Subject: Welding station for structural steel

Hello,

We supply equipment to fabricators of girders and columns, who still weld most of their cleats and stiffeners by hand. We want to offer them a welding robot: a six-axis arm that hangs upside down from a travelling gantry. We expect to build 120 a year.

The arm has to carry 6 kg of torch and sensors. It should reach at least 1.8 m from its first axis to the wrist centre, and get the torch in between flanges. The gantry should carry it at least 7.5 m along the hall, 2.2 m across and 2.2 m up and down, and travel along the hall at 12 m/min or more. The long side facing the work must stay open at floor level, because cranes and trucks load from there. Trucks need 3.2 m under any platform. The overhead crane passes at 8 m.

Welding is MAG with 1.2 mm wire from 100 kg drums, at up to 450 A, in fume and spatter. Parts are tacked by hand and never lie quite where the drawing says, so the wire has to find the seam within 0.5 mm.

People must be able to get up to the drives and the wire. Access should follow ISO 14122. The arm must not drop if power or a drive fails.

The halls have a reinforced floor that may be drilled, and it can take 10 t for the whole station. The supply is 400 V three-phase.

Our works and regular suppliers cover moulding, forging, sheet metal, turning and milling, die and sand casting, gear cutting, tube work, printing, welding, grinding, coating and electronics. None of us has a mill that takes long welded beams.

Regards

The designer's answer:

**Reaching over the work from one side**

The open side settles the layout. A portal with a leg on each side would be stiffer, but its second rail would lie where the trucks drive. So I put one column on a pair of floor rails behind the work and let a boom reach out over it. A carriage runs along the boom, a vertical ram runs in the carriage, and the arm hangs from the ram.

The price is a tipping moment. With the carriage right out I estimate 5.8 t of moving mass, with its centre 1.68 m in front of the column's middle: 57 kN x 1.68 m = 96 kN m. The two floor rails are 1.29 m apart, so the front one carries about 103 kN and the rear one is lifted by 46 kN. Ballast over the rear rail to cancel that lift would weigh 4.7 t and break the 10 t limit. I anchor the bed to the floor instead, with 26 M24 bonded anchors through levelling wedges. Seven long roller blocks run on the front rail and five on the rear.

The column is a box of 12 mm S235 plate, 630 x 750. The moment gives it only 96e6 / 7.5e6 = 13 MPa, so stiffness sets its size. The boom is a 400 x 600 x 12 hollow section. With 1.23 t of carriage, ram and arm at full reach, the boom sags about 0.6 mm and the column's bending adds about 1.1 mm. That alone exceeds the 0.5 mm allowed at the seam, and hand-tacked parts are worse. So a 3D camera on the ram finds the part, and a laser sensor beside the torch follows the seam.

**Long tracks without a long mill**

A turning screw loses on the floor axis. At 63 mm thick and 9.6 m long it whips near 190 rpm even with both ends clamped, and with a 40 mm lead 12 m/min needs 300. So that axis gets a rack, and the other two slides share its parts. Straight teeth of module 3 don't divide into a 1,600 mm section (169.8 teeth). Helical ones with a pitch of 10 mm give exactly 160, so sections join end to end.

Rails and racks need straight seats, and nobody can mill the welded beams. I lay ground bars, 15.5 mm thick, on 4.5 mm of poured resin, lined up after welding. Column and boom are likewise set true on levelling screws, dowelled, and bedded on 8 mm of resin. The blocks sit on lands ground into 40 mm plates, and nothing is welded to those plates.

The pinion moves 180 mm a turn, a radius of 28.65 mm. A 9.55 N m servo through 20:1 gives 9.55 x 20 x 0.88 / 0.02865 = 5.9 kN along the hall, about 1 m/s² for the whole column before the motor's own inertia. At 15 m/min the motor turns at 1,670 rpm, of its rated 3,000. The ram and all it carries weigh about 8.4 kN, and its 40:1 drive gives 11 kN.

A counterweight for the ram would add its mass to the end of the boom. I leave it out. The motor's brake holds 12 x 40 / 0.02865 = 16.8 kN, and two spring-applied brakes on the rails hold 14 kN together if gearbox or pinion fails, once they are applied.

**The hanging arm**

From J1 outward the links are 125, 860 and √(220² + 1,005²) = 1,029 mm, which makes 2,014 mm to the wrist centre.

J2 is the hard joint. With the arm level I estimate 28 kg of lower arm at 0.43 m, 33 kg of elbow and wire feeder at 0.86, 13 kg of forearm at 1.4, 4 kg of wrist at 1.86 and 6 kg of payload at 2.2. That is about 780 N m. The motor gives 9.55 x 121 x 0.8 = 920. In iron the housings beyond J2 would weigh about 2.6 times as much and push the need well past that, so they are cast in A356. Base and turret don't load J2, and they are ductile iron. At 120 a year, sand moulds with cores suit these hollow shapes, and only seats, bores and threads are machined.

| Joint | Needed | Rated |
|---|---|---|
| J1 | 119 kg m² stretched out | 900 N m, full speed in 0.4 s before the motor's own inertia |
| J2 | 780 N m | 920 N m |
| J3 | about 210 N m | 400 N m |
| J4 | about 20 N m | 60 N m |
| J5 | about 19 N m | 30 N m |
| J6 | about 3 N m | 15 N m |

The last three assume a payload centre 0.3 m from the wrist and 50 mm off the torch's axis. J1 to J3 have cycloidal reducers whose own bearings carry the arm. J4 and J5 have strain wave reducers driven by belts. J6 is driven through the J5 reducer by a belt, a bevel pair and a ring gear, 4 x 1.5 x 6 = 36:1.

A torch cable outside the forearm would catch on flanges. I run it through the middle: a 36 mm cable passes a 58 mm sleeve in J4, a 44 mm acetal liner beside the wrist motors and a 50 mm hole in the tool flange. The wrist hangs from one side only, which leaves the other side open for the cable's bend.

**Cables and people aloft**

Three energy chains bend at 203 mm, 7.8 times the arm's 26 mm power cable. At J1 the harness is gripped on both sides of the joint with 470 mm free between, so 165° of turn twists it by 350° a metre. Welding current, water and gas run in a separate sleeve to the feeder on the elbow, and laminate boards and sleeves keep the live torch and feeder off the arm.

The wire drum stands on a deck under the boom. A caged ladder leads to a landing across the boom, and four rises of 220 mm lead down to each half of the deck. Railings are 1,150 mm high. The frames are sawn hollow section and laser-cut plate, welded, because nearly every piece is straight or flat. Motors, reducers, guides, chains, welding set, controller and sensors are bought.

**Putting it together**

The bed is levelled, anchored and fitted with its tracks, then comes the saddle, the column and the boom. Ram and carriage are joined on the floor and hung on the boom as one. The arm is built on a bench and goes up under the ram on four M16 screws and two dowels. In service, belts are tightened on slotted motor plates behind covers, grease has its own ports, and each arm joint has a pair of pin holes that line up at zero.

**What holds and what doesn't**

The model shows the station without what is set up around it in the hall: fence, light barrier and truck signal.

- Payload 6 kg: met on static torque, with 15% left at J2. The cables aren't in that sum: their weight has to be added before release, and their drag is to be tested.
- Reach: met, 2,014 mm.
- Travel: met, 8.41 m along, 2.5 m across, 2.5 m vertical between the buffers. The overtravel switches act 26 mm before each.
- Speed along the hall: met, 15 m/min.
- Open side: met at floor level, where nothing in the model stands in front of the bed.
- Under the platform: met, 3.6 m. Arm and camera hang lower even with the ram up, so the gantry has to stand clear of a truck. Every station therefore comes with a light barrier across the open side, which cuts the drives until someone has seen truck and people leave and resets them, and with a signal there that turns green only with the gantry parked. Both are set up with the fence, as far out as the stopping time measured in the hall asks, and wired to terminals in the supply box.
- Crane: met. The ram's top reaches 7.24 m, and 7.28 m with the buffer pressed in.
- Mass: 7.6 t by my first estimate, about 8.7 t when I add up the pieces. Met either way, to be weighed.
- Welding at 450 A: met on rated current, 500 A for source and torch. How long they and the two 18 mm welding leads bear it without a pause is to be read from their data sheets and tested.
- Supply: met on voltage, 400 V. The station draws up to 58 A and is fused at 63 A; the brief doesn't say whether the halls can give that, so I have to ask.
- Seam within 0.5 mm: to be tested with both sensors working.
- Torch between flanges: to be tested on real parts.
- Fume and spatter: to be tested. A boot shuts the forearm's opening, bellows cover the ram's guides below the carriage and a copper plate shields the seam sensor.
- Getting to wire and drives: met for the drum, which stands on the deck. At 510 mm across it fills the narrow half, so nobody gets past it. To be tested for the carriage's cross drive: a welded mesh parts it from the narrow deck, so it has to be reached from the landing with the carriage run back. To be tested too for the ram's drive, which ends 0.2 m behind the wide deck's railing and has to be reached across it. If either can't be worked on, the guard before it needs an interlocked door. Met for the floor drive, which stands on the saddle, and for the arm's, which come down with the ram.
- No drop: met for the ram if power or motor fails, with both rail brakes. Missed if gearbox or pinion breaks on the move: the rail brakes are open then, and only the motor's encoder watches the slide, so the ram could fall onto its end stop, too fast for the buffer there. It needs a position sensor of its own that drops these brakes, which isn't in the model yet. One rail brake alone holds 7 kN, less than the 8.4 kN of the ram, so both need regular testing. In the arm, each motor's brake holds its joint when power or motor fails, at J2 with 12 x 121 = 1,450 N m. A broken belt or reducer would still let that link fall: missed there. A second brake between the links would be too heavy: for the 210 N m at J3 I estimate 20 kg, and 20 x 9.81 x 0.86 = 169 N m more at J2, where 140 are left. So the controller parks the arm in the pose in which its own weight would leave it hanging, with the ram up and the torch at least 0.2 m above the floor, and nobody may go under it in any other. The miss stays open until the buyer has said whether that rule will do.
- ISO 14122: met for the room behind the rungs, the start of the cage and the gaps between railings. The flange at the column's head sets the ladder's place. With the rungs 180 mm from the column's wall, it would stand 38 mm behind one of them, where 150 is asked, and the wall 168 mm behind the others, where 200 is asked. So the rungs are 300 mm from the wall, which leaves 38 + 120 = 158 and 168 + 120 = 288 mm, and the landing reaches out to meet the ladder. The railings are 1,085 and 360 mm wide between their posts' middles and stand 77 to 119 mm apart, where at least 75 is asked; at 1,140 and 390 mm they would leave 60 within a row and only 20 to 40 at the feet of the stairs. The lowest cage hoop is at 2,730 mm, because one more below it, at 1,965, would miss the 2,200 asked. Still to be checked against the standard are the loads on floors and railings, the 550 mm of clear width on the narrow deck and its stair, the first step of 368 mm from floor to saddle, and the toe boards, which leave up to 40 mm open at the feet of the stairs and up to 120 at the corners.

The rear anchors are the other point to watch. I estimate up to 23 kN on each at rest, and a sudden stop of the carriage adds to that, while the front rail presses down with 103 kN. The floor must be proved for both before drilling.

design.py (build123d, millimetres) builds the pieces and their assembly, and ends with product, the parts list, where each made piece names the folder of its shop programs. Its other words: bodies: what moves as one, the first standing still; joins: how the copies of a body hold; joints: a tree, each at 0 in the pose drawn; stops: copies that meet at the end of a range; couples: gears, screws, belts and cables; cables: drawn only; order: each copy with the way it comes from, and how far; show: about six seconds of the product at work; stands: false if it is held, hung or bolted down; mounted: what a wall, door or bench holds; slings: cloth or cord fast to two bodies; yearly: how many are made in a year; spec: the ratings, loads, sizes and flows of such a product; drives: what moves each axis; tools: tool points with their payload; tolerances: datums, sizes and fits that matter, by piece. Part 1 of 8:

FILE: design.py
"""Inverted six-axis arc welding arm on a travelling three-axis cantilever gantry."""

import functools
import math
from bisect import bisect
from collections import namedtuple
from itertools import accumulate

from build123d import *


def polar(r, angle, at=(0, 0)):
    return at[0] + r * math.cos(math.radians(angle)), at[1] + r * math.sin(math.radians(angle))


def circle(d, count, start=0.0, at=(0, 0)):
    """The points of a bolt circle."""
    return [polar(d / 2, start + 360 * k / count, at) for k in range(count)]


def corners(a, b, at=(0, 0)):
    return [(at[0] + i * a / 2, at[1] + j * b / 2) for i in (-1, 1) for j in (-1, 1)]


def in_line(length, pitch):
    """The middles of the pitches that fill a length along x."""
    return [(x + (pitch - length) / 2, 0) for x in range(0, length, pitch)]


def face(way, at):
    """The plane that looks along an axis ("+X", "-Z", ...) from a point."""
    sign = 1 if way[0] == "+" else -1
    normal = {"X": (sign, 0, 0), "Y": (0, sign, 0), "Z": (0, 0, sign)}[way[1]]
    return Plane(at, x_dir=(0, 1, 0) if way[1] == "X" else (1, 0, 0), z_dir=normal)


def radial(r, angle, z):
    """The plane that looks outward from a round about z; its x runs along z."""
    return Plane((*polar(r, angle), z), x_dir=(0, 0, 1), z_dir=(*polar(1, angle), 0))


# ---------------------------------------------------------------- standard sizes
PITCH = {3: 0.5, 4: 0.7, 5: 0.8, 6: 1, 8: 1.25, 10: 1.5, 12: 1.75, 16: 2, 20: 2.5}  # ISO 261
FINE = {8: 1, 12: 1.5}  # grease nipple and screw plugs
CLEAR = {3: 3.4, 4: 4.5, 5: 5.5, 6: 6.6, 8: 9, 10: 11, 12: 13.5, 16: 17.5, 20: 22}  # ISO 273
HEAD = {3: 5.5, 4: 7, 5: 8.5, 6: 10, 8: 13, 10: 16, 12: 18, 16: 24, 20: 30}  # ISO 4762
KEY = {3: 2.5, 4: 3, 5: 4, 6: 5, 8: 6, 10: 8, 12: 10, 16: 14, 20: 17}
BUTTON = {3: 5.7, 4: 7.6, 6: 10.5}  # ISO 7380
KEY_RISE, KEYWAY = {2: 0.8, 3: 1.2, 5: 2, 6: 2.5}, {2: 1, 3: 1.4, 5: 2.3, 6: 2.8}  # DIN 6885, over the shaft
GROOVE = {1.5: (2.1, 1.2), 2.5: (3.4, 2)}  # width and depth for an O-ring's cord: squeezed 20%
LEAD_IN, DRAFT, STOCK, PRINT, PRESS = 0.5, 1.2, 3, 25, 0.02
RING_LEAD, RING_LEAD_ANGLE, BLEND_R = 2.5, 20, 8  # the lead-in of a bore that an O-ring slides into; the blend that leads a bearing into a deep seat
BEARING_FIT, CLAMP_GAP = 0.01, 0.2  # how tight a small ball bearing sits; the air beside what clamps a bearing's ring
PILOT_FIT = 0.04  # the pilots of motors and reducers are so much under their H7 bores
REAMER_STOP = 0.5  # short of the drill's cone
DOWEL = {3: 8, 4: 10, 5: 10, 6: 16, 8: 20, 10: 30, 16: 60}  # ISO 2338, the length of each
DOWEL_OUT = {d: min(length / 2, 12) for d, length in DOWEL.items()}  # how far it stands out of the piece that it is pressed into
DIAMOND_LAND, DIAMOND_WAIST = 1 / 6, 0.7  # of a diamond pin's diameter: with its head 0.04 under size, it leaves 0.12 each way toward the pilot
EDGE_BREAK = 0.3  # on the cut edges that hands and cables meet, where a piece is too large to tumble

Servo = namedtuple("Servo", "frame length pilot pilot_depth pcd screw flange shaft reach key cord")
SERVO_130 = Servo(130, 235, 110, 5, 145, 8, 14, 22, 55, 6, 2.5)  # J1, J2, X, Y, Z
SERVO_100 = Servo(100, 170, 95, 3, 115, 8, 12, 19, 45, 6, 1.5)  # J3
SERVO_60 = Servo(60, 120, 50, 3, 70, 5, 8, 14, 25, 5, 0)  # J4
SERVO_40 = Servo(40, 100, 30, 2.5, 46, 4, 5, 8, 20, 3, 0)  # J5, J6

Reducer = namedtuple("Reducer", "od flange body depth pcd count screw out out_z out_pcd out_count out_screw bore dowel out_dowel")
J1_REDUCER = Reducer(250, 22, 210, 50, 233, 12, 10, 180, 35, 150, 8, 12, 64, 8, 10)  # hollow cycloidal
J2_REDUCER = Reducer(222, 20, 190, 50, 206, 12, 8, 160, 38, 130, 10, 12, 26, 8, 10)  # cycloidal
J3_REDUCER = Reducer(159, 17, 133, 32, 146, 16, 6, 112, 35, 88, 8, 10, 26, 6, 8)  # cycloidal
J4_REDUCER = Reducer(142, 10, 122, 30, 132, 8, 5, 116, 25, 94, 8, 6, 66, 5, 6)  # large-bore strain wave
J5_REDUCER = Reducer(92, 6, 74, 22, 84, 12, 3, 66, -28, 54, 6, 4, 16, 3, 4)  # flat hollow strain wave

BEARINGS = {"J4": (75, 95, 10), "J6": (70, 100, 13), "Input": (8, 16, 5), "Bevel": (8, 16, 5), "Pinion": (10, 19, 7)}
Folded = namedtuple("Folded", "length width height t sides")  # outer sizes of a sheet with flanges turned up

MOUNT_Z = 2900  # the ram's end face over the floor
J2_OUT, J2_DOWN, LOWER_ARM, J4_OFFSET, FOREARM, FLANGE_X = 125, 475, 860, 220, 1005, 100
J2_ANGLE, J3_ANGLE, J4_ANGLE, J5_ANGLE = -59, 54.5, 22, 74.5

# ---------------------------------------------------------------- base; z runs from the mounting face into the arm
BASE_PLATE, BASE_FOOT, BASE_BOLTS = 380, 22, corners(320, 320)
BASE_DOWELS = [(-105, -170), (105, 170)]
RING_R, BASE_TOP, TURRET_FACE = 142, 248, 250
DECK_UNDER, DECK_TOP = 195, TURRET_FACE - J1_REDUCER.out_z
BOX_FACE, BOX_MID = -234, 105
PANEL = face("-X", (BOX_FACE, 0, BOX_MID))  # the connector panel's seat
PANEL_SCREWS, PANEL_T = corners(146, 140), 5
SOCKET_X, SOCKET_Y, SOCKET_CUT, SOCKET_HOLES, SOCKET_FLANGE = 30, -12, (35, 82), corners(32, 103), 6  # heavy-duty housings, size 16B
SOCKETS = [(-SOCKET_X, SOCKET_Y), (SOCKET_X, SOCKET_Y)]  # power, and signals
SOCKET_SCREWS = [(x + u, y + v) for x, y in SOCKETS for u, v in SOCKET_HOLES]
BOARD_SIZE, BOARD_AT, BOARD_POSTS, BOARD_GAP = (120, 40), (0, 39), corners(108, 28), 45
BATTERY_AT, BATTERY_SCREWS, BATTERY_EAR = (0, 46), [(-39, 48), (39, 48)], 6
BASE_BOSSES, BASE_BOSS_Y = [(-77, 205), (77, 205)], 160
DRAIN = face("+Y", (0, RING_R - 2, 206))  # the top of J1's gear room as the arm hangs: grease from the nipple rises through the reducer and drives air and old grease out here
GREASE_RING, GREASE_RING_DEEP, GALLERY, GALLERY_Y = 108, 3, 8.5, 48  # over the reducer's grease holes, and on to the plug
J1_TUBE, J1_TUBE_SCREWS = 60, circle(86, 4, 45)

# ---------------------------------------------------------------- turret; the base's coordinates
J1_MODULE, J1_PINION, J1_WHEEL = 2, 24, 81
J1_MOTOR_WAY, J1_MOTOR_Z, TURRET_ROOF = 97, 378, 358
J1_MOTOR_AT = polar(J1_MODULE * (J1_PINION + J1_WHEEL) / 2, J1_MOTOR_WAY)
J1_INPUT_Z, J1_INPUT_D, J1_WHEEL_SCREWS = 315, 90, circle(77, 6)
SHOULDER = face("+Y", (J2_OUT, 0, J2_DOWN))  # the J2 motor's seat
SHOULDER_R, SHOULDER_FRONT, SHOULDER_BACK = 129, -40, -130
SHOULDER_POCKETS = [(4, 36), (-40, -4), (-84, -48), (-128, -92), (-172, -136)]  # from and to, in degrees
STOP_LUG, STOP_PAD_AT, STOP_PAD_T, STOP_PAD_SCREWS = 10, (163, 265), 10, [(-8, 0), (8, 0)]
NIPPLE = face("+Y", (0, RING_R - 2, 318))
J1_PORT, J2_PORT = face("+Z", (-88, -60, J1_MOTOR_Z + 2)), face("+Z", (J2_OUT, -30, J2_DOWN + 79))  # to drain the grease
EYE_AT = (-80, -138, -85)

# ---------------------------------------------------------------- the harness is gripped beside J1 in the base and on the turret; the 470 mm between lie loose and twist by 350 degrees a metre at most
GRIPS, GRIP_D, GRIP_LENGTH, HARNESS_BEND = {"Base": (-97, 50), "Turret": (-83, 458)}, 52, 22, 60  # x of each bracket's outer face, z of its grip
HARNESS_FOOT, HARNESS_SCREWS = 46, [(3, 0), (-14, 0)]
HARNESS_SEATS = {k: Plane((GRIPS[k][0] + HARNESS_FOOT / 2, 0, z), x_dir=(-1, 0, 0), z_dir=(0, 0, up)) for k, z, up in (("Base", DECK_UNDER, -1), ("Turret", J1_MOTOR_Z, 1))}
GRIP_FACES = {k: face("+X", (HARNESS_FOOT / 2, 0, abs(GRIPS[k][1] - seat.origin.Z))) for k, seat in HARNESS_SEATS.items()}
HARNESS_BRACKETS = {k: Folded(HARNESS_FOOT, 68, grip.origin.Z + 34, 3, (0,)) for k, grip in GRIP_FACES.items()}

# ---------------------------------------------------------------- lower arm; x from J2 to J3, z along the joints
ARM_PARTING, ARM_WALL = -185, 9
ARM_ROWS = [(30, -120, 120, -236, -150), (116, -128, 112, -236, -147), (223, -133, 78, -234, -146), (341, -136, 54, -232, -145),
            (466, -137, 42, -229, -142), (601, -126, 41, -225, -136), (767, -102, 52, -218, -126), (850, -82, 66, -215, -122)]
J3_SEAT = -95
Hub = namedtuple("Hub", "x r rim seat web back mouth reducer")
J2_HUB = Hub(0, 132, SHOULDER_BACK - 4, SHOULDER_BACK - J2_REDUCER.out_z, 20, -245, 84, J2_REDUCER)
J3_HUB = Hub(LOWER_ARM, 93, J3_SEAT - 4, J3_SEAT - J3_REDUCER.out_z, 20, -222, 60, J3_REDUCER)
CLAMP_RING_T, EARTH_AT = 4, (0, 22)
ARM_INLET, ARM_HOLE, J3_COVER_HOLE = (215, -50), 50, 64  # the harness's way
HARNESS_LANES = {"power": (-5, 22), "encoder": (13, 12)}  # the grey harness and the black one: place across a grommet, and diameter
HARNESS_SLEEVE, HARNESS_SLEEVE_WALL = 15, 1.5  # the grommets of lower arm and elbow grip both, so that each loop keeps its length and no plug is pulled
CLIP_SCREWS = [(410, -45), (610, -45)]  # clips of the welding bundle

# ---------------------------------------------------------------- elbow; x along the forearm, z along J3
BARREL_R, CAP_SEAT, CAP_HEIGHT, J3_MOTOR_Z = 86, 122, 82, 24
CAP_SCREWS = [polar(88, a) for a in (40, 145, 235)]
ELBOW_REAR, ELBOW_NOSE, ELBOW_SIDE, J4_SEAT, PAD_X = 17, 163, 98, 143, 90
REAR = face("-X", (ELBOW_REAR, -J4_OFFSET, 0))
SIDE_OUTLINE = [(92, -10, 8), (158, -68, 14), (158, -207, 12), (22, -193, 12), (22, -94, 10), (66, -64, 30)]
SIDE_WINDOW = [(44, -108, 10), (98, -76, 10), (138, -88, 10), (138, -184, 10), (44, -176, 10)]
SIDE_HOLLOW = [(92, -20, 6), (152, -71, 10), (152, -200, 8), (28, -187, 8), (28, -97, 8), (70, -68, 30)]
SIDE_SCREWS, SIDE_HEIGHT = [(99, -42), (144, -78), (145, -192), (35, -181), (35, -103)], 20
J4_MOTOR_AT, J4_TEETH, J4_BELT_Z = (96, 45), (24, 60), 19  # on the rear face
J4_PLATE_SCREWS, J4_PLATE_T = [(114, 2), (82, 2), (52, 62)], 6
REAR_SCREWS, REAR_HEIGHT = [(75, -42), (-72, 0), (8, 77)], 31
J4_TUBE_D, J4_TUBE_SCREWS, J4_INPUT_X = 75, circle(88, 6), 105
FEEDER_PAD_SCREWS, VALVE_SCREWS = corners(44, 60), [(-34, 18), (14, 18)]
ELBOW_INLET, ELBOW_HOLE, LEAD_OUTLET, LEAD_HOLE = (182, -104), 40, (105, -60), 22
J3_PORT = face("+X", (BARREL_R - 3, 0, -32))  # to change the grease
FEEDER_BRACKET, SHELF_Y, RIB_Z, BOARD_T = Folded(235, 150, 135, 4, (0,)), -100, 62, 8
FEEDER_BOLTS = [(-70, 0), (70, 0)]  # M10, 140 apart

# ---------------------------------------------------------------- forearm; x = 0 at the wrist centre, z along J5
J4_FACE, SEAM = J4_SEAT + J4_REDUCER.out_z, -500
TUBE_LENGTH, TUBE_WEB, TUBE_BORE = FOREARM + SEAM - J4_FACE, 10, 106
SEAM_PILOT, SEAM_DEPTH, SEAM_SEAT, SEAM_SCREWS = 122, 40, 65.5, [(x, 0) for x in (9, 20, 31)]
SEAM_DOWEL = (65, 0)
SLEEVE_D, SLEEVE_SCREWS = 64, circle(75, 4, 22.5)
OUTLET, OUTLET_WALL = face("-X", (-346, -7, 0)), 20  # the front wall of the wrist motors' room, from inside
LINER_D, LINER_NOSE, LINER_BORE, LINER_SEAT, LINER_ENDS, BOOT_END = 50, 48, 44, 15, (-34, 100), -46  # the torch cable passes the motors in a liner; a boot shuts its mouth
TORCH_LEADS = [(-3, 36), (19, 4)]  # the torch cable and the seam sensor's lead in the liner: place and diameter
CARRIER_ROWS = [(SEAM - 4, -69, 69, -69, 69, 2), (-470, -70, 70, -70, 70, 2), (-400, -74, 73, -75, 71, (2, 2.3)), (-320, -77, 73, -78, 72, (2, 2.5)),
                (-200, -78, 72, -80, 70, (2, 2.7)), (-150, -76, 68, -80, 66, (2, 2.8)), (-96, -70, 62, -80, 60, (2, 3))]
BELT_FACE, PRONG_FACE, WRIST_ROOM, WRIST_ROOM_R = -88, -30, -64, 114
BELT_CASE = [(-425, 2, 16), (0, 0, 55), (-300, 54, 16), (-425, 54, 16)]
BELT_CROWN = [(-423, 3, 14), (0, 0, 40), (-300, 54, 14), (-423, 54, 14)]
WRIST_MOTORS = {"J5": (-356, 42), "J6": (-406, 42)}
MOTOR_LIFT = {"J5": 0, "J6": 12}  # the J6 motor stands on a spacer, so that its shaft reaches under the outer belt
PLATE_T, PLATE_FOOT = 4, -31
WRIST_PLATE_SCREWS = [(-11, PLATE_FOOT), (11, PLATE_FOOT)]
J5_TEETH, J6_TEETH, J5_BELT_Z, J6_BELT_Z = (36, 40), (18, 72), -103.5, -116.5
BELT_COVER_SCREWS, BELT_COVER_HEIGHT = [(-425, -5), (-270, -17), (-200, 53), (-90, -37), (-80, 50)], 42
J5_PULLEY_SCREWS, J5_SPIGOT, J5_SPIGOT_H = circle(26, 4), 18, 3
GUARD_SCREWS, PRONG_HOLES = [(-100, 6), (-96, 34)], [(-152, 38), (-156, 8)]

# ---------------------------------------------------------------- wrist; x along J6, z along J5
WRIST_R, WRIST_REAR, WRIST_FRONT, CHEEK_BACK, CHEEK_FACE = 58, 40, 82, -62, -30
J6_MODULE, J6_PINION, J6_WHEEL = 0.8, 17, 102
BEVEL_MODULE, BEVEL_TEETH, BEVEL_FACE, BEVEL_BACKLASH, BEVEL_BEARING_Z = 1, (20, 30), 6, 0.04, -70
COUNTER_Z = -J6_MODULE * (J6_PINION + J6_WHEEL) / 2
COUNTER_BEARINGS, J6_BEARING_X, BEVEL_SHIM = (20, 35), 62, 0.5
COUNTER_RELIEF = 20
CHEEK_SCREWS, CHEEK_SEAT = [polar(J5_REDUCER.out_pcd / 2, a) for a in (45, 90, 135, 225, 270, 315)], -35
LID_SCREWS = [polar(36, a) for a in (75, 180, 285)]
WRIST_BOSSES, CHEEK_BOSSES = [(58, 38), (58, -30)], [(2, -50), (-26, -44)]
RETAINER_SCREWS, FLANGE_SCREWS, WRIST_BORE = circle(108, 6, 0), circle(60, 6, 30), 50
FLANGE_DOWEL, CHEEK_DOWEL = (30, 0), polar(J5_REDUCER.out_pcd / 2, 67.5)
TOOL_SCREWS, TOOL_PIN, TOOL_D, INSULATOR_T = circle(74, 6, 0), polar(37, 105), 84, 6  # six M4 and a 6 mm pin
TORCH_SLEEVE, BAR_SLEEVE, FEEDER_SLEEVE = 6, 7, 13.5  # holes for the sleeves that keep the screws off the live side
MOUNT_R, COLLAR_R, COLLAR_Z, COLLAR_SINK, TORCH_DOWEL = 31, 42, (158, 172), 5.5, (25.5, 0)  # the shock sensor's collar goes over the mount; a dowel clocks it and three screws hold it
COLLAR_SEATS = [radial(COLLAR_R, a, sum(COLLAR_Z) / 2) for a in range(30, 360, 120)]
SENSOR_BAR, SENSOR_BAR_SCREWS, SENSOR_SCREWS = -48, [(175, 0), (215, 0)], [(295, 0), (345, 0)]
BAR_PAD_T = 2
SENSOR_BACK, SHIELD_SCREWS = -122, [(325, -14), (325, 14)]
NECK_BEND, NECK_ANGLE, NECK_R = 620, 22, 100

# ---------------------------------------------------------------- zero marks: at a joint's zero, a reamed hole in each link takes a pin of the setting gauge
ZERO_MARKS = {"J1": (face("-Y", (0, -RING_R, BASE_TOP - 8)), face("-Y", (0, -RING_R, TURRET_FACE + 8))),
              "J2": (face("+X", (J2_OUT + SHOULDER_R - 1.5, SHOULDER_BACK + 7, J2_DOWN)), face("+Y", (J2_HUB.x, 128, J2_HUB.rim - 7))),
              "J3": (face("-Y", (J3_HUB.x, 1.5 - J3_HUB.r, J3_HUB.rim - 7)), face("-X", (1.5 - BARREL_R, 0, J3_SEAT + 7))),
              "J4": (face("-Z", (ELBOW_NOSE - 6, -J4_OFFSET, -83)), face("-Y", (0, -79, 2))),
              "J5": (face("+Y", (0, 56, WRIST_ROOM - 6)), face("+Y", (0, 52, CHEEK_BACK + 6))),
              "J6": (face("-Y", (0, -WRIST_R, 5)), face("-Y", (0, -TOOL_D / 2, 20)))}

# ---------------------------------------------------------------- gantry; the three slides share rails, seats, stops and motors
MODULE_LENGTH, RAIL_PITCH, SEAT_T, RAIL_H, OVERRUN = 3200, 80, 20, 48, 40  # overrun: the rail that is left when a buffer is met
SEAT_HOLES = in_line(MODULE_LENGTH, RAIL_PITCH)
RAIL_LENGTH = {"X": 2400, "Y": MODULE_LENGTH, "Z": MODULE_LENGTH}  # the X rails are butted from sections; both ends at a joint lie on the same seat bar
RESIN_T = 4.5  # of the seat's height; no mill here takes a welded beam, so ground bars are lined up on it by laser and bedded in resin
BUFFER, BUFFER_D, BUFFER_UP, LUG_LENGTH, LUG_H, LUG_T, STRIKER_H = 150, 45, 24, 80, 57, 25, 62  # a striker on the rider runs between two buffers on lugs
STRIKER_SCREWS = [(-24, 0), (24, 0)]  # a dowel between them takes the blow; nothing is welded to a plate with ground lands
SWITCH_AT, SWITCH_HOLES, SWITCH_T, SWITCH_SINK = [(-200, 0), (200, 0)], [(-10, 0), (10, 0)], 8, 3.5  # from the striker: the lug runs 2.5 under an overtravel switch's face from 26 before the buffer is met
SWITCH_SCREWS = [(x + u, y + v) for x, y in SWITCH_AT for u, v in SWITCH_HOLES]
BLOCK_LENGTH, BLOCK_SCREWS, BLOCK_SPAN, SLIDE_PLATE = 120, corners(62, 82), 500, 40  # size 35 flanged block
SKIM, LAND_W = 0.5, 104  # the blocks sit on lands that are ground into the plate
PLATE_OFF = RAIL_H - SKIM
ROLLER_BLOCK_LENGTH, RAIL_BRAKE_LENGTH = 150, 160
RACK_W, PINION_R = 29, 30  # the pinion's profile shift of 0.45 puts the rack's pitch face at this radius
RACK_MODULE, RACK_PITCH, PINION_TEETH = 3, 10, 18  # helical, so that a section holds whole teeth and ends in a tooth gap
RACK_HELIX = math.acos(math.pi * RACK_MODULE / RACK_PITCH)
RACK_LENGTH, RACK_GAP = MODULE_LENGTH // 2, 0.4  # the gap lets a toothed gauge set the pitch across each joint
RACK_DOWEL = 10  # in the middle of each section, it keeps that pitch
SEAT_W, RACK_SHOULDER, SHOULDER_RELIEF = 60, 8, (3, 1)  # the shoulder lines the sections up, and takes the force that parts the teeth
PINION_OFF = RACK_W / 2 + PINION_R + 0.1  # teeth drawn as pitch faces
GEARBOX_RATIO = {"X": 20, "Y": 20, "Z": 40}
GEARBOX, GEARBOX_LENGTH, GEARBOX_PILOT, GEARBOX_SCREWS = 142, 190, 130, circle(165, 4, 45)
YOKE_W, YOKE_Y, YOKE_T, YOKE_SLOT = 202, (-70, 105), 20, (GEARBOX + 0.06, GEARBOX / 2 + 3)  # guides the gearbox's flange; its y points away from the rack
YOKE_SCREWS, YOKE_DOWELS, JACK_SCREW = corners(172, 135, (0, 17.5)), [(-86, 17.5), (86, 17.5)], 50
BRUSH = 9.6  # a lubricator's brush lies against the rack's teeth
BRUSH_OFF = (RACK_W + BRUSH) / 2 + 0.1
SLIDE_TRAVEL = MODULE_LENGTH - 2 * OVERRUN - BLOCK_SPAN - BLOCK_LENGTH

RAM, RAM_WALL, RAM_END, RAM_LENGTH = 350, 10, 25, 3475
RAM_NOSE = 375  # a length of its own that fits the mill, welded on and ground flush
RAM_HOLE, RAM_HOLE_Z, Z_RAIL_Y, Z_RAIL_MID, Z_RACK_MID, Z_BLOCK_MID, Z_DRIVE_Z = 160, 3200, 128, 4900, 5160, 4110, 4640
RAM_OUTLET, RAM_OUTLET_Z = 120, 3025
CARRIAGE_X = RAM / 2 + SEAT_T + PLATE_OFF
CARRIAGE_Y, CARRIAGE_Z, APRON_Z = (-330, 440), (3720, 4850), 3770
JUNCTION_AT, JUNCTION_SCREWS = (255, 4480), [(0, -62), (0, 62)]
CARRIAGE_PAD, PAD_T, PAD_SCREWS, APRON_PAD_AT = (150, 100), 10, [(-50, 35), (50, 35)], (-255, 3810)  # apron and chain driver are welded to pads, which are screwed to the carriage plate
ANCHOR_LAP, ANCHOR_SCREWS = 100, corners(60, 50)
BOOM_W, BOOM_H, BOOM_WALL, BOOM_Z, BOOM_Y = 400, 600, 12, 3830, (-2600, 2450)
BOOM_X = CARRIAGE_X + SLIDE_PLATE + PLATE_OFF + SEAT_T + BOOM_W / 2
Y_RAIL_Z, Y_RAIL_MID, Y_RACK_Z, Y_RACK_MID, Y_DRIVE_Y = (3930, 4330), -750, 4090, -650, 330

COLUMN_W, COLUMN_Y, COLUMN_WALL, CREASE_Z, HEAD_Y, FLANGE_T = 630, (1700, 2450), 12, 2980, 1340, 30
CHOCK_T, LEVELLING_SCREW = 8, 45  # column and boom are set plumb and level on screws and bedded in resin, since no mill here takes them to face their flanges
COLUMN_MID, HEAD_Z = sum(COLUMN_Y) / 2, BOOM_Z - 2 * FLANGE_T - CHOCK_T
HEAD_FLANGE, HEAD_MID, HEAD_RIBS = (890, 1170), 1885, range(1450, 2411, 240)
HEAD_BOLTS = [(x, y - HEAD_MID) for x in (-390, 390) for y in (1370, *(rib + HEAD_RIBS.step / 2 for rib in HEAD_RIBS[:-1]))]
HEAD_LEVELLERS, HEAD_DOWELS, HEAD_WINDOW = corners(600, 960, (0, 45)), [(-390, -255), (390, 465)], (420, 760)  # the dowels set the boom square to the bed, and find it again
FOOT_PLATE, FOOT_LEVELLERS, FOOT_DOWELS, FOOT_WINDOW = (840, 940), corners(750, 560), [(-200, -425), (200, 425)], (480, 600)
HAND_HOLES, HAND_HOLE, HAND_COVER, HAND_COVER_SCREWS = range(1460, 3261, 600), 180, 240, circle(212, 4, 45)
BED_GAUGE, BED_BEAM, BED_WALL, WEDGE_H, SLEEPER_T, X_SPAN = 1200, 200, 10, 40, 20, 960
SLEEPER_TOP = WEDGE_H + SLEEPER_T
BED_X = 1680  # from the column to the middle of the bed
BED_TOP, X_RAIL_OUT, X_RACK_IN = SLEEPER_TOP + BED_BEAM, 45, 45
SLEEPERS, ANCHORS = [k * MODULE_LENGTH / 4 for k in range(-6, 7)], [(0, -760), (0, 760)]
SADDLE_Z = BED_TOP + SEAT_T + PLATE_OFF
FOOT_Z, FOOT_BOLTS = SADDLE_Z + SLIDE_PLATE, [(x, y) for x in (-375, 375) for y in (-420, -140, 140, 420)]
X_BLOCKS = [(X_SPAN * (k / (count - 1) - 0.5), s * (BED_GAUGE / 2 + X_RAIL_OUT)) for s, count in ((-1, 7), (1, 5)) for k in range(count)]  # the boom presses 103 kN on the front rail and lifts the rear by 46
X_DRIVE_AT = (540, -BED_GAUGE / 2 + X_RACK_IN + PINION_OFF)
X_TRAVEL = 3 * MODULE_LENGTH - 2 * OVERRUN - X_SPAN - ROLLER_BLOCK_LENGTH
Y_AHEAD, Z_AHEAD = Y_RAIL_MID + SLIDE_TRAVEL / 2, Z_BLOCK_MID - Z_RAIL_MID + SLIDE_TRAVEL / 2  # what is left of each stroke toward +y and +z
ENDS = {"X": [BED_X - X_TRAVEL / 2, BED_X + X_TRAVEL / 2], "Y": [Y_AHEAD - SLIDE_TRAVEL, Y_AHEAD], "Z": [Z_AHEAD - SLIDE_TRAVEL, Z_AHEAD]}  # on the lower Z buffer, the turret hangs 200 over the floor
X_STOP_Y, Y_STOP_Z, Z_STOP_Y = 545, 4230, -54
BRUSH_AT = {"X": (390, X_RACK_IN - BED_GAUGE / 2 + BRUSH_OFF), "Y": (-240, Y_RACK_Z + BRUSH_OFF), "Z": (BRUSH_OFF, 4490)}
SUPPLY_AT, WORK_CLAMP_AT = (-350, 1000), (-80, -830)  # on the floor, and parked on the middle sleeper
RAIL_GUARD, RAIL_GUARD_TOP = Folded(2400, 260, 156, 3, (90,)), FOOT_Z + 26  # a wall and a roof over each X rail; the saddle runs under it
GUARD_BLOCK, GUARD_BLOCK_Z, GUARD_BLOCK_X, GUARD_BLOCK_SCREWS = (100, 20, 45), 190, (-800, 800), [(-30, 0), (30, 0)]

DECK_Z, DECK_BEAM, DECK_X, DECK_Y, SLOT_X, DECK_SHEET = 3600, (80, 100), (-930, 1700), (-2600, 950), (-260, 370), 3
DRUM_AT, DRUM_D, SLOT_COVER_Y, DECK_STUDS = (-600, -1000), 510, 215, [(505, 800), (765, 800)]
DECK_RIB, DECK_RIBS = 50, (-190, -700, -1300, -1900)
SHEET_SEAM, SHEET_INSET = DECK_RIBS[1], 20  # the floor sheets meet on a rib
RAILING_H, RAILING_TUBE, RAILING_R, RAILING_GAP, RAILING_SPANS = 1150, (40, 2.5), 120, 130, {"Long": 1085, "Short": 360}  # ISO 14122-3; at least 75 clear between neighbours
KNEE_Z, KNEE_TUBE, TOE_BOARD, TOE_GAP = 620, (30, 2), (100, 3), 10
(LEFT, RIGHT), FRONT = (DECK_X[0] + DECK_BEAM[0] / 2, DECK_X[1] - DECK_BEAM[0] / 2), DECK_Y[0] + DECK_BEAM[0] / 2  # the railings stand over the deck's beams
HANGERS, HANGER, HANGER_ROOM = [(x, y) for x in (440, 690) for y in (DECK_Y[1] - DECK_BEAM[0] / 2, *DECK_RIBS[1:], FRONT)], 80, 104  # they pass through the sheet and are welded to the frame
SLOT_SIDE, BOOM_SIDE, RAILING_TIE_Z = SLOT_X[0] - DECK_BEAM[0] / 2, 930, 4350  # the railings toward the carriage
GUARD_PANEL, GUARD_FRAME, GUARD_WIRE, GUARD_MESH, GUARD_PANELS, GUARD_Z = (900, 1800), 20, 2, 10, range(-2080, 651, 910), 3720  # slots of 8 keep fingers from the carriage, ISO 13857
LANDING_SHEET, LANDING_BEARER, LANDING_FEET, BEARERS = 4, 80, (-150, 150), (1160, 1690, 2400)  # from the ladder it bridges the boom and its cables, 1200 clear
STAIRS = {"Narrow": (LEFT, SLOT_SIDE), "Wide": (BOOM_SIDE, RIGHT)}  # down to each half of the deck
NOSES = {"Narrow": BEARERS[0] - LANDING_BEARER / 2, "Wide": 670}  # the landing's edge at each stair
STEP, STEPS, TREAD_W, STRINGER_T, STAIR_FOOT, STAIR_HEAD = 220, 4, 240, 6, -690, 60  # rise and going; the posts' places from the landing's edge
LANDING_Z = DECK_Z + DECK_BEAM[1] + DECK_SHEET + STEPS * STEP
LADDER_X, LADDER_Y, LADDER_Z, STILE, RUNG, RUNG_PITCH = 1165, (1800, 2420), (450, LANDING_Z + RAILING_H), 40, (25, 2.5), 250
LADDER_TIES, HOOPS, HOOP_BAR = (1230, 2010, 2750, 3460), (2730, 3495, 4260, 5000, 5600), (40, 4)  # the cage is closed to its top; the way out is between the stiles
TOP_TIE_Z, GATE_SWITCH_Z, GATE_SWITCH_SCREWS, GATE_SWITCH_EAR = 4300, 970, [(-39, 0), (39, 0)], 5
STATION, STATION_SCREWS, STATION_WALL, STATION_Z, STOP_PLATE_T = 68, corners(40, 54), 2.5, 880, 6  # emergency stops
STOP_POSTS, STOP_POST_H = {7: (80, -790), 12: (80, -790), 6: (80, 790)}, 1000  # sleeper, and the place on it: two for stops beside the work, one for the teach pendant
CAGE_DEPTH, CAGE_WIDTH, HOOP_LEG, HOOP_FLARE, HOOP_CORNER, HOOP_R = 700, 740, 180, 30, 200, 30  # ISO 14122-4
TRAY_X, TRAY_Y, TRAY_Z, TRAY_TIES, TRAY_BRACES, BRACE_REACH = -382, (1730, 2300), 1020, (1750, 1880, 2240, 2360), (1750, 2240), 280
BEARER = (60, 40)  # under each tray, from the column to its far end
TRAY, CHAIN_TRAY, BELLOWS_SHELF = Folded(865, 400, 80, 3, (0, 90, 180, 270)), Folded(1740, 246, 60, 3, (90, 270)), Folded(120, 414, 110, 3, (0, 90, 270))
WELDER_X, WELDER_FEET = -428, corners(560, 220)
CHAIN_X, CHAIN_W, CHAIN_H, CHAIN_PITCH, CHAIN_START = -58, 230, 70, 105, 3310
CHAIN_SCREWS, CHAIN_END, CHAIN_PLATE, CHAIN_AIR = [(0, -50), (0, 50)], 25, 7, 1  # the moving end's screws, and their place behind its pin
BRACKET_SCREWS, BRACKET_T = corners(50, 276), 4  # the fixed end lies between two brackets
Chain = namedtuple("Chain", "run bend back side")  # links from the moving end to the bend, in it, and on to the fixed end; the end plate lies outside (1) or inside the loop
CHAINS = {"X": Chain(15, 6, 29, -1), "Y": Chain(11, 6, 4, -1), "Z": Chain(24, 6, 10, 1)}  # each bends the arm's power cable to 7.5 diameters or more
CHAIN_R = {k: CHAIN_PITCH / (2 * math.sin(math.pi / (2 * chain.bend))) for k, chain in CHAINS.items()}
TROUGH, TROUGH_FEET, CHAIN_DRIVER = Folded(2400, 330, 60, 3, (90, 270)), (-800, 0, 800), (140, 60)
X_CHAIN_FIXED, Y_CHAIN_FIXED, Y_CHAIN_START, Z_CHAIN_FIXED, ANCHOR_TUBE = SLEEPERS[5], -565, 200, 4800, (50, 100)
CABLE_TRAY, RISER_MID, BOOM_TRAY_MID = Folded(2400, 230, 50, 2, (90, 270)), 2540, 1220  # up the column's back, and along the boom
TRAY_STATIONS, TRAY_CLEATS = range(-1100, 1101, 550), {"Riser": 4, "Boom": 2}  # where a tray is screwed down, and how many of these places have a cleat
CLEAT_W, CLEAT_H, CLEAT_UP, CLEAT_SCREWS, CAP_CLEAT_Z = 30, 70, 42, [(0, -103), (0, 103)], 3950
Y_LANES = ((33, 42), (-6, 26), (-33, 18), (-50, 8), (-64, 11), (-77, 7), (64, 11), (77, 7), (-89, 9), (89, 8))  # place and diameter: bundle, arm power and signals, camera, Y and Z motor, junction box, stops
RAM_LANES = ((0, 73), (38, 35), (64, 9), (81, -8))  # how far each cable of the ram lies from the welding bundle, and its lane in the Z chain
SHELF_X, CABLE_SHELF_T, SHELF_CLEATS, SHELF_CLEAT_SCREWS, SHELF_SCREWS = 320, 6, (-280, 0, 280), [(0, -30), (0, 94)], (-240, -80, 80, 240)  # on the carriage plate's top edge
JIB_Z, BALANCER_X, BALANCER_DROP, BALANCER_TURN = 4660, -2260, 410, -32  # the wire conduit's hanger
BELLOWS_Z, BELLOWS_W, BELLOWS_X, PLEAT, PLEAT_DEPTH, PLEAT_STACK = 2965, 400, 288, 50, 32, 120
CAMERA_TUBE, CAMERA_POST, CAMERA_FOOT_Z, CAMERA_ARM_Z = 60, (-10, -330), 3002, 2722
CAMERA_FOOT_SCREWS, CAMERA_X, CAMERA_SCREWS = corners(130, 52), 677, corners(90, 40)
CAMERA_SIZE, CAMERA_Y = (82, 880, 90), -66


# ================================================================ features
def outline(*points):
    """A sketch through corners (x, y) or (x, y, radius)."""
    edges, ends = [], []
    for a, b, c in zip(points[-1:] + points[:-1], points, points[1:] + points[:1]):
        p = Vector(*b[:2])
        u, v = (Vector(*a[:2]) - p).normalized(), (Vector(*c[:2]) - p).normalized()
        if len(b) > 2 and b[2]:
            half = math.acos(u.dot(v)) / 2
            ends.append((p + u * (b[2] / math.tan(half)), p + (u + v).normalized() * (b[2] / math.sin(half) - b[2]), p + v * (b[2] / math.tan(half))))
            edges.append(Edge.make_three_point_arc(*ends[-1]))
        else:
            ends.append((p, p, p))
    return closed(edges + [Edge.make_line(a[2], b[0]) for a, b in zip(ends, ends[1:] + ends[:1])])


def wrap(*circles):
    """A sketch drawn taut round circles (x, y, radius), counter-clockwise."""
    pairs = list(zip(circles, circles[1:] + circles[:1]))
    ways = [math.degrees(math.atan2(b[1] - a[1], b[0] - a[0]) - math.acos((a[2] - b[2]) / math.dist(a[:2], b[:2]))) for a, b in pairs]
    edges = [Edge.make_line(polar(a[2], w, a), polar(b[2], w, b)) for (a, b), w in zip(pairs, ways)]
    for c, before, after in zip(circles, ways[-1:] + ways[:-1], ways):
        edges.append(Edge.make_three_point_arc(*(polar(c[2], before + f * ((after - before) % 360), c) for f in (0, 0.5, 1))))
    return closed(edges)


def closed(edges):
    sketch = Face(Wire(edges))
    return sketch if sketch.normal_at().Z > 0 else Face(Wire([edge.reversed(reconstruct=True) for edge in edges[::-1]]))


def rect(x0, x1, y0, y1, r=0.0):
    return outline((x0, y0, r), (x1, y0, r), (x1, y1, r), (x0, y1, r))


def centred(w, h, r=0.0):
    return rect(-w / 2, w / 2, -h / 2, h / 2, r)


def disc(d, at=(0, 0)):
    return Face(Wire.make_circle(d / 2, Plane((*at, 0))))


def sector(r0, r1, a0, a1, r):
    """A pocket between two radii and two angles, with round corners."""
    with BuildSketch() as pocket:
        add(disc(2 * r1))
        add(disc(2 * r0), mode=Mode.SUBTRACT)
        add(outline((0, 0), *(polar(2 * r1, a0 + (a1 - a0) * f) for f in (0, 0.5, 1))), mode=Mode.INTERSECT)
        fillet(pocket.vertices(), r)
    return pocket.sketch.face()


def prism(sketch, z0, z1, plane=Plane.XY, mode=Mode.ADD, taper=0.0, edge=0.0):
    """Extrudes a sketch from z0 to z1 over a plane; with taper it narrows toward z1, where its edge may be rounded."""
    if not taper:
        extrude(plane.offset(z0) * sketch, amount=z1 - z0, dir=plane.z_dir, mode=mode)
        return
    with BuildPart() as tapered:
        extrude(sketch, amount=abs(z1 - z0), taper=taper)
        if edge:
            fillet(tapered.faces().sort_by(Axis.Z)[-1].edges(), edge)
        if z1 < z0:
            mirror(about=Plane.XY, mode=Mode.REPLACE)
    add(plane.offset(z0) * tapered.part, mode=mode)


def drafted(sketch, z0, z1, plane=Plane.XY, edge=0.0):
    """A cast prism that narrows both ways from the parting at the plane."""
    for z in (z0, z1):
        prism(sketch, 0, z, plane, taper=DRAFT, edge=edge)


def turned(profile, plane=Plane.XY, mode=Mode.ADD):
    """Revolves a profile (radius, z[, corner radius]) about the plane's normal."""
    side = Plane(plane.origin, x_dir=plane.x_dir, z_dir=-plane.y_dir)
    revolve(side * outline(*profile), Axis(plane.origin, plane.z_dir), mode=mode)


def rod(d, z0, z1, plane=Plane.XY, at=(0, 0), mode=Mode.ADD):
    prism(disc(d, at), z0, z1, plane, mode)


def cut(sketch, z0, z1, plane=Plane.XY):
    prism(sketch, z0, z1, plane, Mode.SUBTRACT)


def sunk(profile, plane, points):
    """The same turned hole at each point of a plane."""
    with BuildPart() as tool:
        turned(profile)
    with Locations(*(plane.location * Pos(*p) for p in points)):
        add(tool.part, mode=Mode.SUBTRACT)


def holes(plane, points, d, depth, above=0.0):
    sunk([(0, above), (d / 2, above), (d / 2, -depth), (0, -depth)], plane, points)


def threaded(plane, points, m, depth, pitch=None):
    """Threads that go right through; pitch, if they are fine."""
    sunk([(0, 0), (m / 2, 0), (m / 2, -depth), (0, -depth)], plane, points)


def reamed(plane, points, d, depth):
    """H7 holes with a lead-in; the drill goes on under them."""
    drill, end = d / 2 - 0.1, depth + REAMER_STOP
    sunk([(0, 0), (d / 2 + 0.3, 0), (d / 2, -0.3), (d / 2, -depth), (drill, -depth), (drill, -end), (0, -end - drill * math.tan(math.radians(20)))], plane, points)


def dowel_hole(plane, at, d):
    """Takes the end of the dowel that clocks the next piece."""
    reamed(plane, [at], d, DOWEL_OUT[d] + 1)


def zero_mark(joint, link):
    reamed(ZERO_MARKS[joint][link], [(0, 0)], 3, 4)


def spot_faced(plane, points, d, height):
    sunk([(0, height), (d / 2, height), (d / 2, 0), (0, 0)], plane, points)


def bore(plane, d, depth, at=(0, 0), o_ring=False):
    """A seat with a lead-in and a flat shoulder."""
    wide, long = (RING_LEAD * math.tan(math.radians(RING_LEAD_ANGLE)), RING_LEAD) if o_ring else (LEAD_IN, LEAD_IN)
    sunk([(0, 0), (d / 2 + wide, 0), (d / 2, -long), (d / 2, -depth), (0, -depth)], plane, [at])


def relief(plane, d, depth, at=(0, 0)):
    """A bore that bearings pass freely, blended into their seat behind it."""
    sunk([(0, 0), (d / 2, 0), (d / 2, -depth - BLEND_R, BLEND_R), (0, -depth - BLEND_R)], plane, [at])


def drilled(plane, points, d, depth, tip=140):
    """Blind holes, with the drill's point."""
    sunk([(0, 0), (d / 2, 0), (d / 2, -depth), (0, -depth - d / 2 / math.tan(math.radians(tip / 2)))], plane, points)


def ring_seat(plane, d, cord, at=(0, 0)):
    """The step at a bore's mouth in which a flange squeezes an O-ring."""
    width, depth = GROOVE[cord]
    holes(plane, [at], d + 2 * width, depth)


def motor_seat(plane, servo, depth, at=(0, 0)):
    """The pilot bore of a motor that closes a gear room."""
    step = GROOVE[servo.cord][1]
    ring_seat(plane, servo.pilot, servo.cord, at)
    bore(plane.offset(-step), servo.pilot, depth - step, at)


def port(plane, m, depth):
    """A fine thread for a plug or a nipple, with its sealing face."""
    spot_faced(plane, [(0, 0)], 18, 5)
    threaded(plane, [(0, 0)], m, depth, FINE[m])


def keyway(shaft, key, z0, z1):
    """DIN 6885, in a hub, toward +x."""
    cut(rect(0, shaft / 2 + KEYWAY[key], -key / 2, key / 2), z0, z1)

def keyseat(shaft, z, way):
    """For a key 2 x 2 x 10 with its middle at z."""
    cut(wrap((0, -4, 1), (0, 4, 1)), shaft / 2 + KEY_RISE[2] - 2, shaft, face(way, (0, 0, z)))


def tapped(plane, points, m, depth, pitch=None):
    """Blind threads; the core drill goes three pitches deeper and leaves its point."""
    pitch = pitch or PITCH[m]
    core, end = (m - pitch) / 2, depth + 3 * pitch
    sunk([(0, 0), (m / 2, 0), (m / 2, -depth), (core, -depth), (core, -end), (0, -end - core * math.tan(math.radians(20)))], plane, points)


def counterbored(plane, points, m, sink, depth, above=0.0):
    r = math.ceil(HEAD[m] + 1) / 2
    sunk([(0, above), (r, above), (r, -sink), (CLEAR[m] / 2, -sink), (CLEAR[m] / 2, -depth), (0, -depth)], plane, points)


def top(z):
    return Plane.XY.offset(z)


def under(z):
    """Looks down from z; its y runs the other way."""
    return face("-Z", (0, 0, z))


def flipped(points):
    return [(x, -y) for x, y in points]


def broken(*profile):
    """A turned profile whose corners marked (r, z, size) are chamfered."""
    points = []
    for a, b, c in zip(profile[-1:] + profile[:-1], profile, profile[1:] + profile[:1]):
        points += [tuple(b[k] + (o[k] - b[k]) * b[2] / math.dist(o[:2], b[:2]) for k in (0, 1)) for o in (a, c)] if len(b) > 2 else [b]
    return points


def tooth_gaps(module, teeth, z0, z1, backlash):
    """Cuts involute teeth of 20 degrees into a blank about z; a tooth stands on +x."""
    pitch = module * teeth / 2
    base, root, tip = pitch * math.cos(math.radians(20)), pitch - 1.25 * module, pitch + 1.2 * module
    involute = lambda r: math.degrees(math.tan(a := math.acos(min(base / r, 1))) - a)
    half = lambda r: math.degrees((math.pi * module - 2 * backlash) / (4 * pitch)) + involute(pitch) - involute(r)
    radii = [root, (root + tip) / 2, tip]
    left, right = [polar(r, half(r)) for r in radii], [polar(r, 360 / teeth - half(r)) for r in radii]
    gap = closed([Edge.make_three_point_arc(*left), Edge.make_line(left[2], right[2]), Edge.make_three_point_arc(*right), Edge.make_line(right[0], left[0])])
    with PolarLocations(0, teeth):
        add(Solid.extrude(top(z0) * gap, (0, 0, z1 - z0)), mode=Mode.SUBTRACT)


def section(x, y0, y1, z0, z1, n, mid):
    """The outline across x: y0 to y1 wide at height mid, z0 to z1 high. n: 2 is an ellipse, 6 nearly square; (above, below). Both halves have draft."""
    y, half, edges = (y0 + y1) / 2, (y1 - y0) / 2, []
    for high, power in zip((z1 - mid, z0 - mid), n):
        lean = math.tan(math.radians(DRAFT)) * abs(high)
        turns = [k * math.pi / 400 for k in range(401)]
        rise = [abs(math.sin(t)) ** (2 / power) if 0 < k < 400 else 0 for k, t in enumerate(turns)]
        fine = [Vector(x, y + (half - lean * r) * math.copysign(abs(math.cos(t)) ** (2 / power), math.cos(t)), mid + high * r) for t, r in zip(turns, rise)]
        run = [0, *accumulate((b - a).length for a, b in zip(fine, fine[1:]))]
        spots = [(bisect(run, s := run[-1] * k / 12) - 1, s) for k in range(1, 12)]
        points = [fine[0], *(fine[i] + (fine[i + 1] - fine[i]) * ((s - run[i]) / (run[i + 1] - run[i])) for i, s in spots), fine[-1]]
        ways = [Vector(0, -lean, way * high).normalized() * (run[-1] / 12) for way in (1, -1)]
        edges.append(Edge.make_spline(points, ways, parameters=list(range(13)), scale=False))
    return Wire(edges)


def lofted(rows, mid, x0=None, x1=None, wall=0.0, full=4.0, count=14):
    """A smooth body from x0 to x1 through rows (x, y0, y1, z0, z1[, n]), or the room that a wall leaves in it."""
    rows = [(*r[:5], *(n if isinstance(n := r[5] if len(r) > 5 else full, tuple) else (n, n))) for r in rows]
    rates = [[(v - u) / (b[0] - a[0]) for u, v in zip(a, b)] for a, b in zip(rows, rows[1:])]
    slopes = [rates[0], *([2 * p * q / (p + q) if p * q > 0 else 0 for p, q in zip(a, b)] for a, b in zip(rates, rates[1:])), rates[-1]]
    x0, x1, wires = rows[0][0] if x0 is None else x0, rows[-1][0] if x1 is None else x1, []
    for i in range(count):
        x = x0 + (x1 - x0) * i / (count - 1)
        k = min(bisect([r[0] for r in rows], x), len(rows) - 1) - 1
        h = rows[k + 1][0] - rows[k][0]
        t = (x - rows[k][0]) / h
        r = [(1 + 2 * t) * (1 - t) ** 2 * a + t * (1 - t) ** 2 * h * p + t * t * (3 - 2 * t) * b + t * t * (t - 1) * h * q for a, b, p, q in zip(rows[k], rows[k + 1], slopes[k], slopes[k + 1])]
        wires.append(section(x, r[1] + wall, r[2] - wall, r[3] + wall, r[4] - wall, r[5:], mid))
    return Solid.make_loft(wires)


def motor_screws(servo, at=(0, 0)):
    return circle(servo.pcd, 4, 45, at)


def case_screws(reducer):
    return circle(reducer.pcd, reducer.count, 180 / reducer.count)


def output_screws(reducer):
    return circle(reducer.out_pcd, reducer.out_count, 180 / reducer.out_count)


def case_dowel(reducer):
    return (reducer.pcd / 2, 0), reducer.dowel


def output_dowel(reducer):
    return CHEEK_DOWEL if reducer is J5_REDUCER else (reducer.out_pcd / 2, 0), reducer.out_dowel


# ================================================================ the arm's castings: a skin with its stock, the room that a core leaves, then the machining
ACROSS = Plane((0, 0, 0), x_dir=(1, 0, 0), z_dir=(0, -1, 0))  # the parting of base and turret; its y is their z


@functools.cache
def base_skin():
    half = BASE_PLATE / 2
    with BuildPart() as skin:
        drafted(rect(-half, half, -6, BASE_FOOT + 7), -half, half, ACROSS)
        prism(rect(-half - 1, half + 1, -half - 1, half + 1, 36), -10, 40, mode=Mode.INTERSECT)
        turned([(0, 10), (172, 10), (170, 50, 200), (RING_R, 205, 200), (RING_R, BASE_TOP + STOCK), (0, BASE_TOP + 2 * STOCK)])
        drafted(rect(BOX_FACE - 5, -110, 14, 196, 10), -90, 90, ACROSS, 6)  # connector box
        drafted(outline((-186, 180), (-186, 274, 5), (-146, 274, 3), (-146, 244), (-130, 244), (-130, 180)), -14, 14, ACROSS)  # J1 stop
        drafted(rect(-62, 62, 18, 84, 12), -181, 181, ACROSS, 3)  # frames of the rating plates
        for side in (-1, 1):
            prism(rect(-50, 50, 34, 73, 5), side * 182, side * 175, ACROSS, Mode.SUBTRACT, 10)
        for x, z in BASE_BOSSES:
            for side in (-1, 1):
                prism(rect(x - 25, x + 25, z - 25, z + 25, 16), side * 100, side * (BASE_BOSS_Y + 2), ACROSS, taper=11)
    return skin.part


@functools.cache
def base_room():
    with BuildPart() as room:
        turned([(0, -48), (150, -42), (150, 24, 6), (162, 34, 6), (161, 52, 200), (136, DECK_UNDER - 2, 10), (25, DECK_UNDER - 2, 3), (25, DECK_TOP + 7, 3),
                (98, DECK_TOP + 7, 2), (102, DECK_TOP - 5, 2), (132, DECK_TOP - 5, 6), (132, BASE_TOP + 40), (0, BASE_TOP + 46)])
        drafted(rect(BOX_FACE - 45, -120, BOX_MID - 62, BOX_MID + 62, 8), -64, 64, ACROSS)
        drafted(rect(BOX_FACE + 16, -120, 32, 186, 8), -81, 81, ACROSS)
        prism(rect(-14, 14, DECK_UNDER + 3, DECK_TOP + 0.5, 3), -RING_R, -95, ACROSS, Mode.SUBTRACT, DRAFT)  # leaves a rib round the grease gallery
    return room.part


def make_base():
    with BuildPart() as base:
        add(base_skin())
        add(base_room(), mode=Mode.SUBTRACT)
        cut(rect(-200, 200, -200, 200), 0, -20)  # mounting face: four M16 on a 320 square
        cut(disc(2 * RING_R + 2), BASE_TOP, BASE_TOP + 20)
        cut(disc(J1_REDUCER.out + 26), DECK_TOP + 3, DECK_TOP + 20)
        bore(top(DECK_TOP + 3), J1_REDUCER.out, 3)
        holes(top(DECK_TOP), [(0, 0)], J1_TUBE, 30)
        holes(top(DECK_TOP), [(0, 0)], GREASE_RING, GREASE_RING_DEEP)
        drilled(top(DECK_TOP - GREASE_RING_DEEP), [(0, GALLERY_Y)], 7, 6)
        cut(disc(210), DECK_UNDER, DECK_UNDER - 10)
        tapped(HARNESS_SEATS["Base"], HARNESS_SCREWS, 6, 10)
        holes(top(DECK_TOP), output_screws(J1_REDUCER), CLEAR[12], DECK_TOP - DECK_UNDER + 1)
        ring_seat(under(DECK_UNDER), J1_TUBE, 2.5)
        tapped(under(DECK_UNDER), J1_TUBE_SCREWS, 5, 10)
        holes(under(0), BASE_BOLTS, CLEAR[16], BASE_FOOT + 8)
        spot_faced(top(BASE_FOOT), BASE_BOLTS, 26, 8)
        reamed(under(0), flipped(BASE_DOWELS), 8, BASE_FOOT + 6)
        cut(rect(-95, 95, -95, 95), 0, 10, PANEL)
        tapped(PANEL, PANEL_SCREWS, 5, 9)
        for way, side in (("+Y", 1), ("-Y", -1)):  # transport bosses
            for x, z in BASE_BOSSES:
                boss = face(way, (x, side * BASE_BOSS_Y, z))
                cut(disc(42), 0, 5, boss)
                tapped(boss, [(0, 0)], 10, 15)
        spot_faced(DRAIN, [(0, 0)], 18, 5)
        tapped(DRAIN, [(0, 0)], 12, 12, FINE[12])
        drilled(DRAIN.offset(-16), [(0, 0)], GALLERY, DRAIN.origin.Y - GALLERY_Y - 12)
        dowel_hole(top(DECK_TOP), *output_dowel(J1_REDUCER))
        zero_mark("J1", 0)
    return base.part


def shoulder_outline():
    return wrap((0, 0, SHOULDER_R), (-20, 62, 118), (-190, 150, 16))
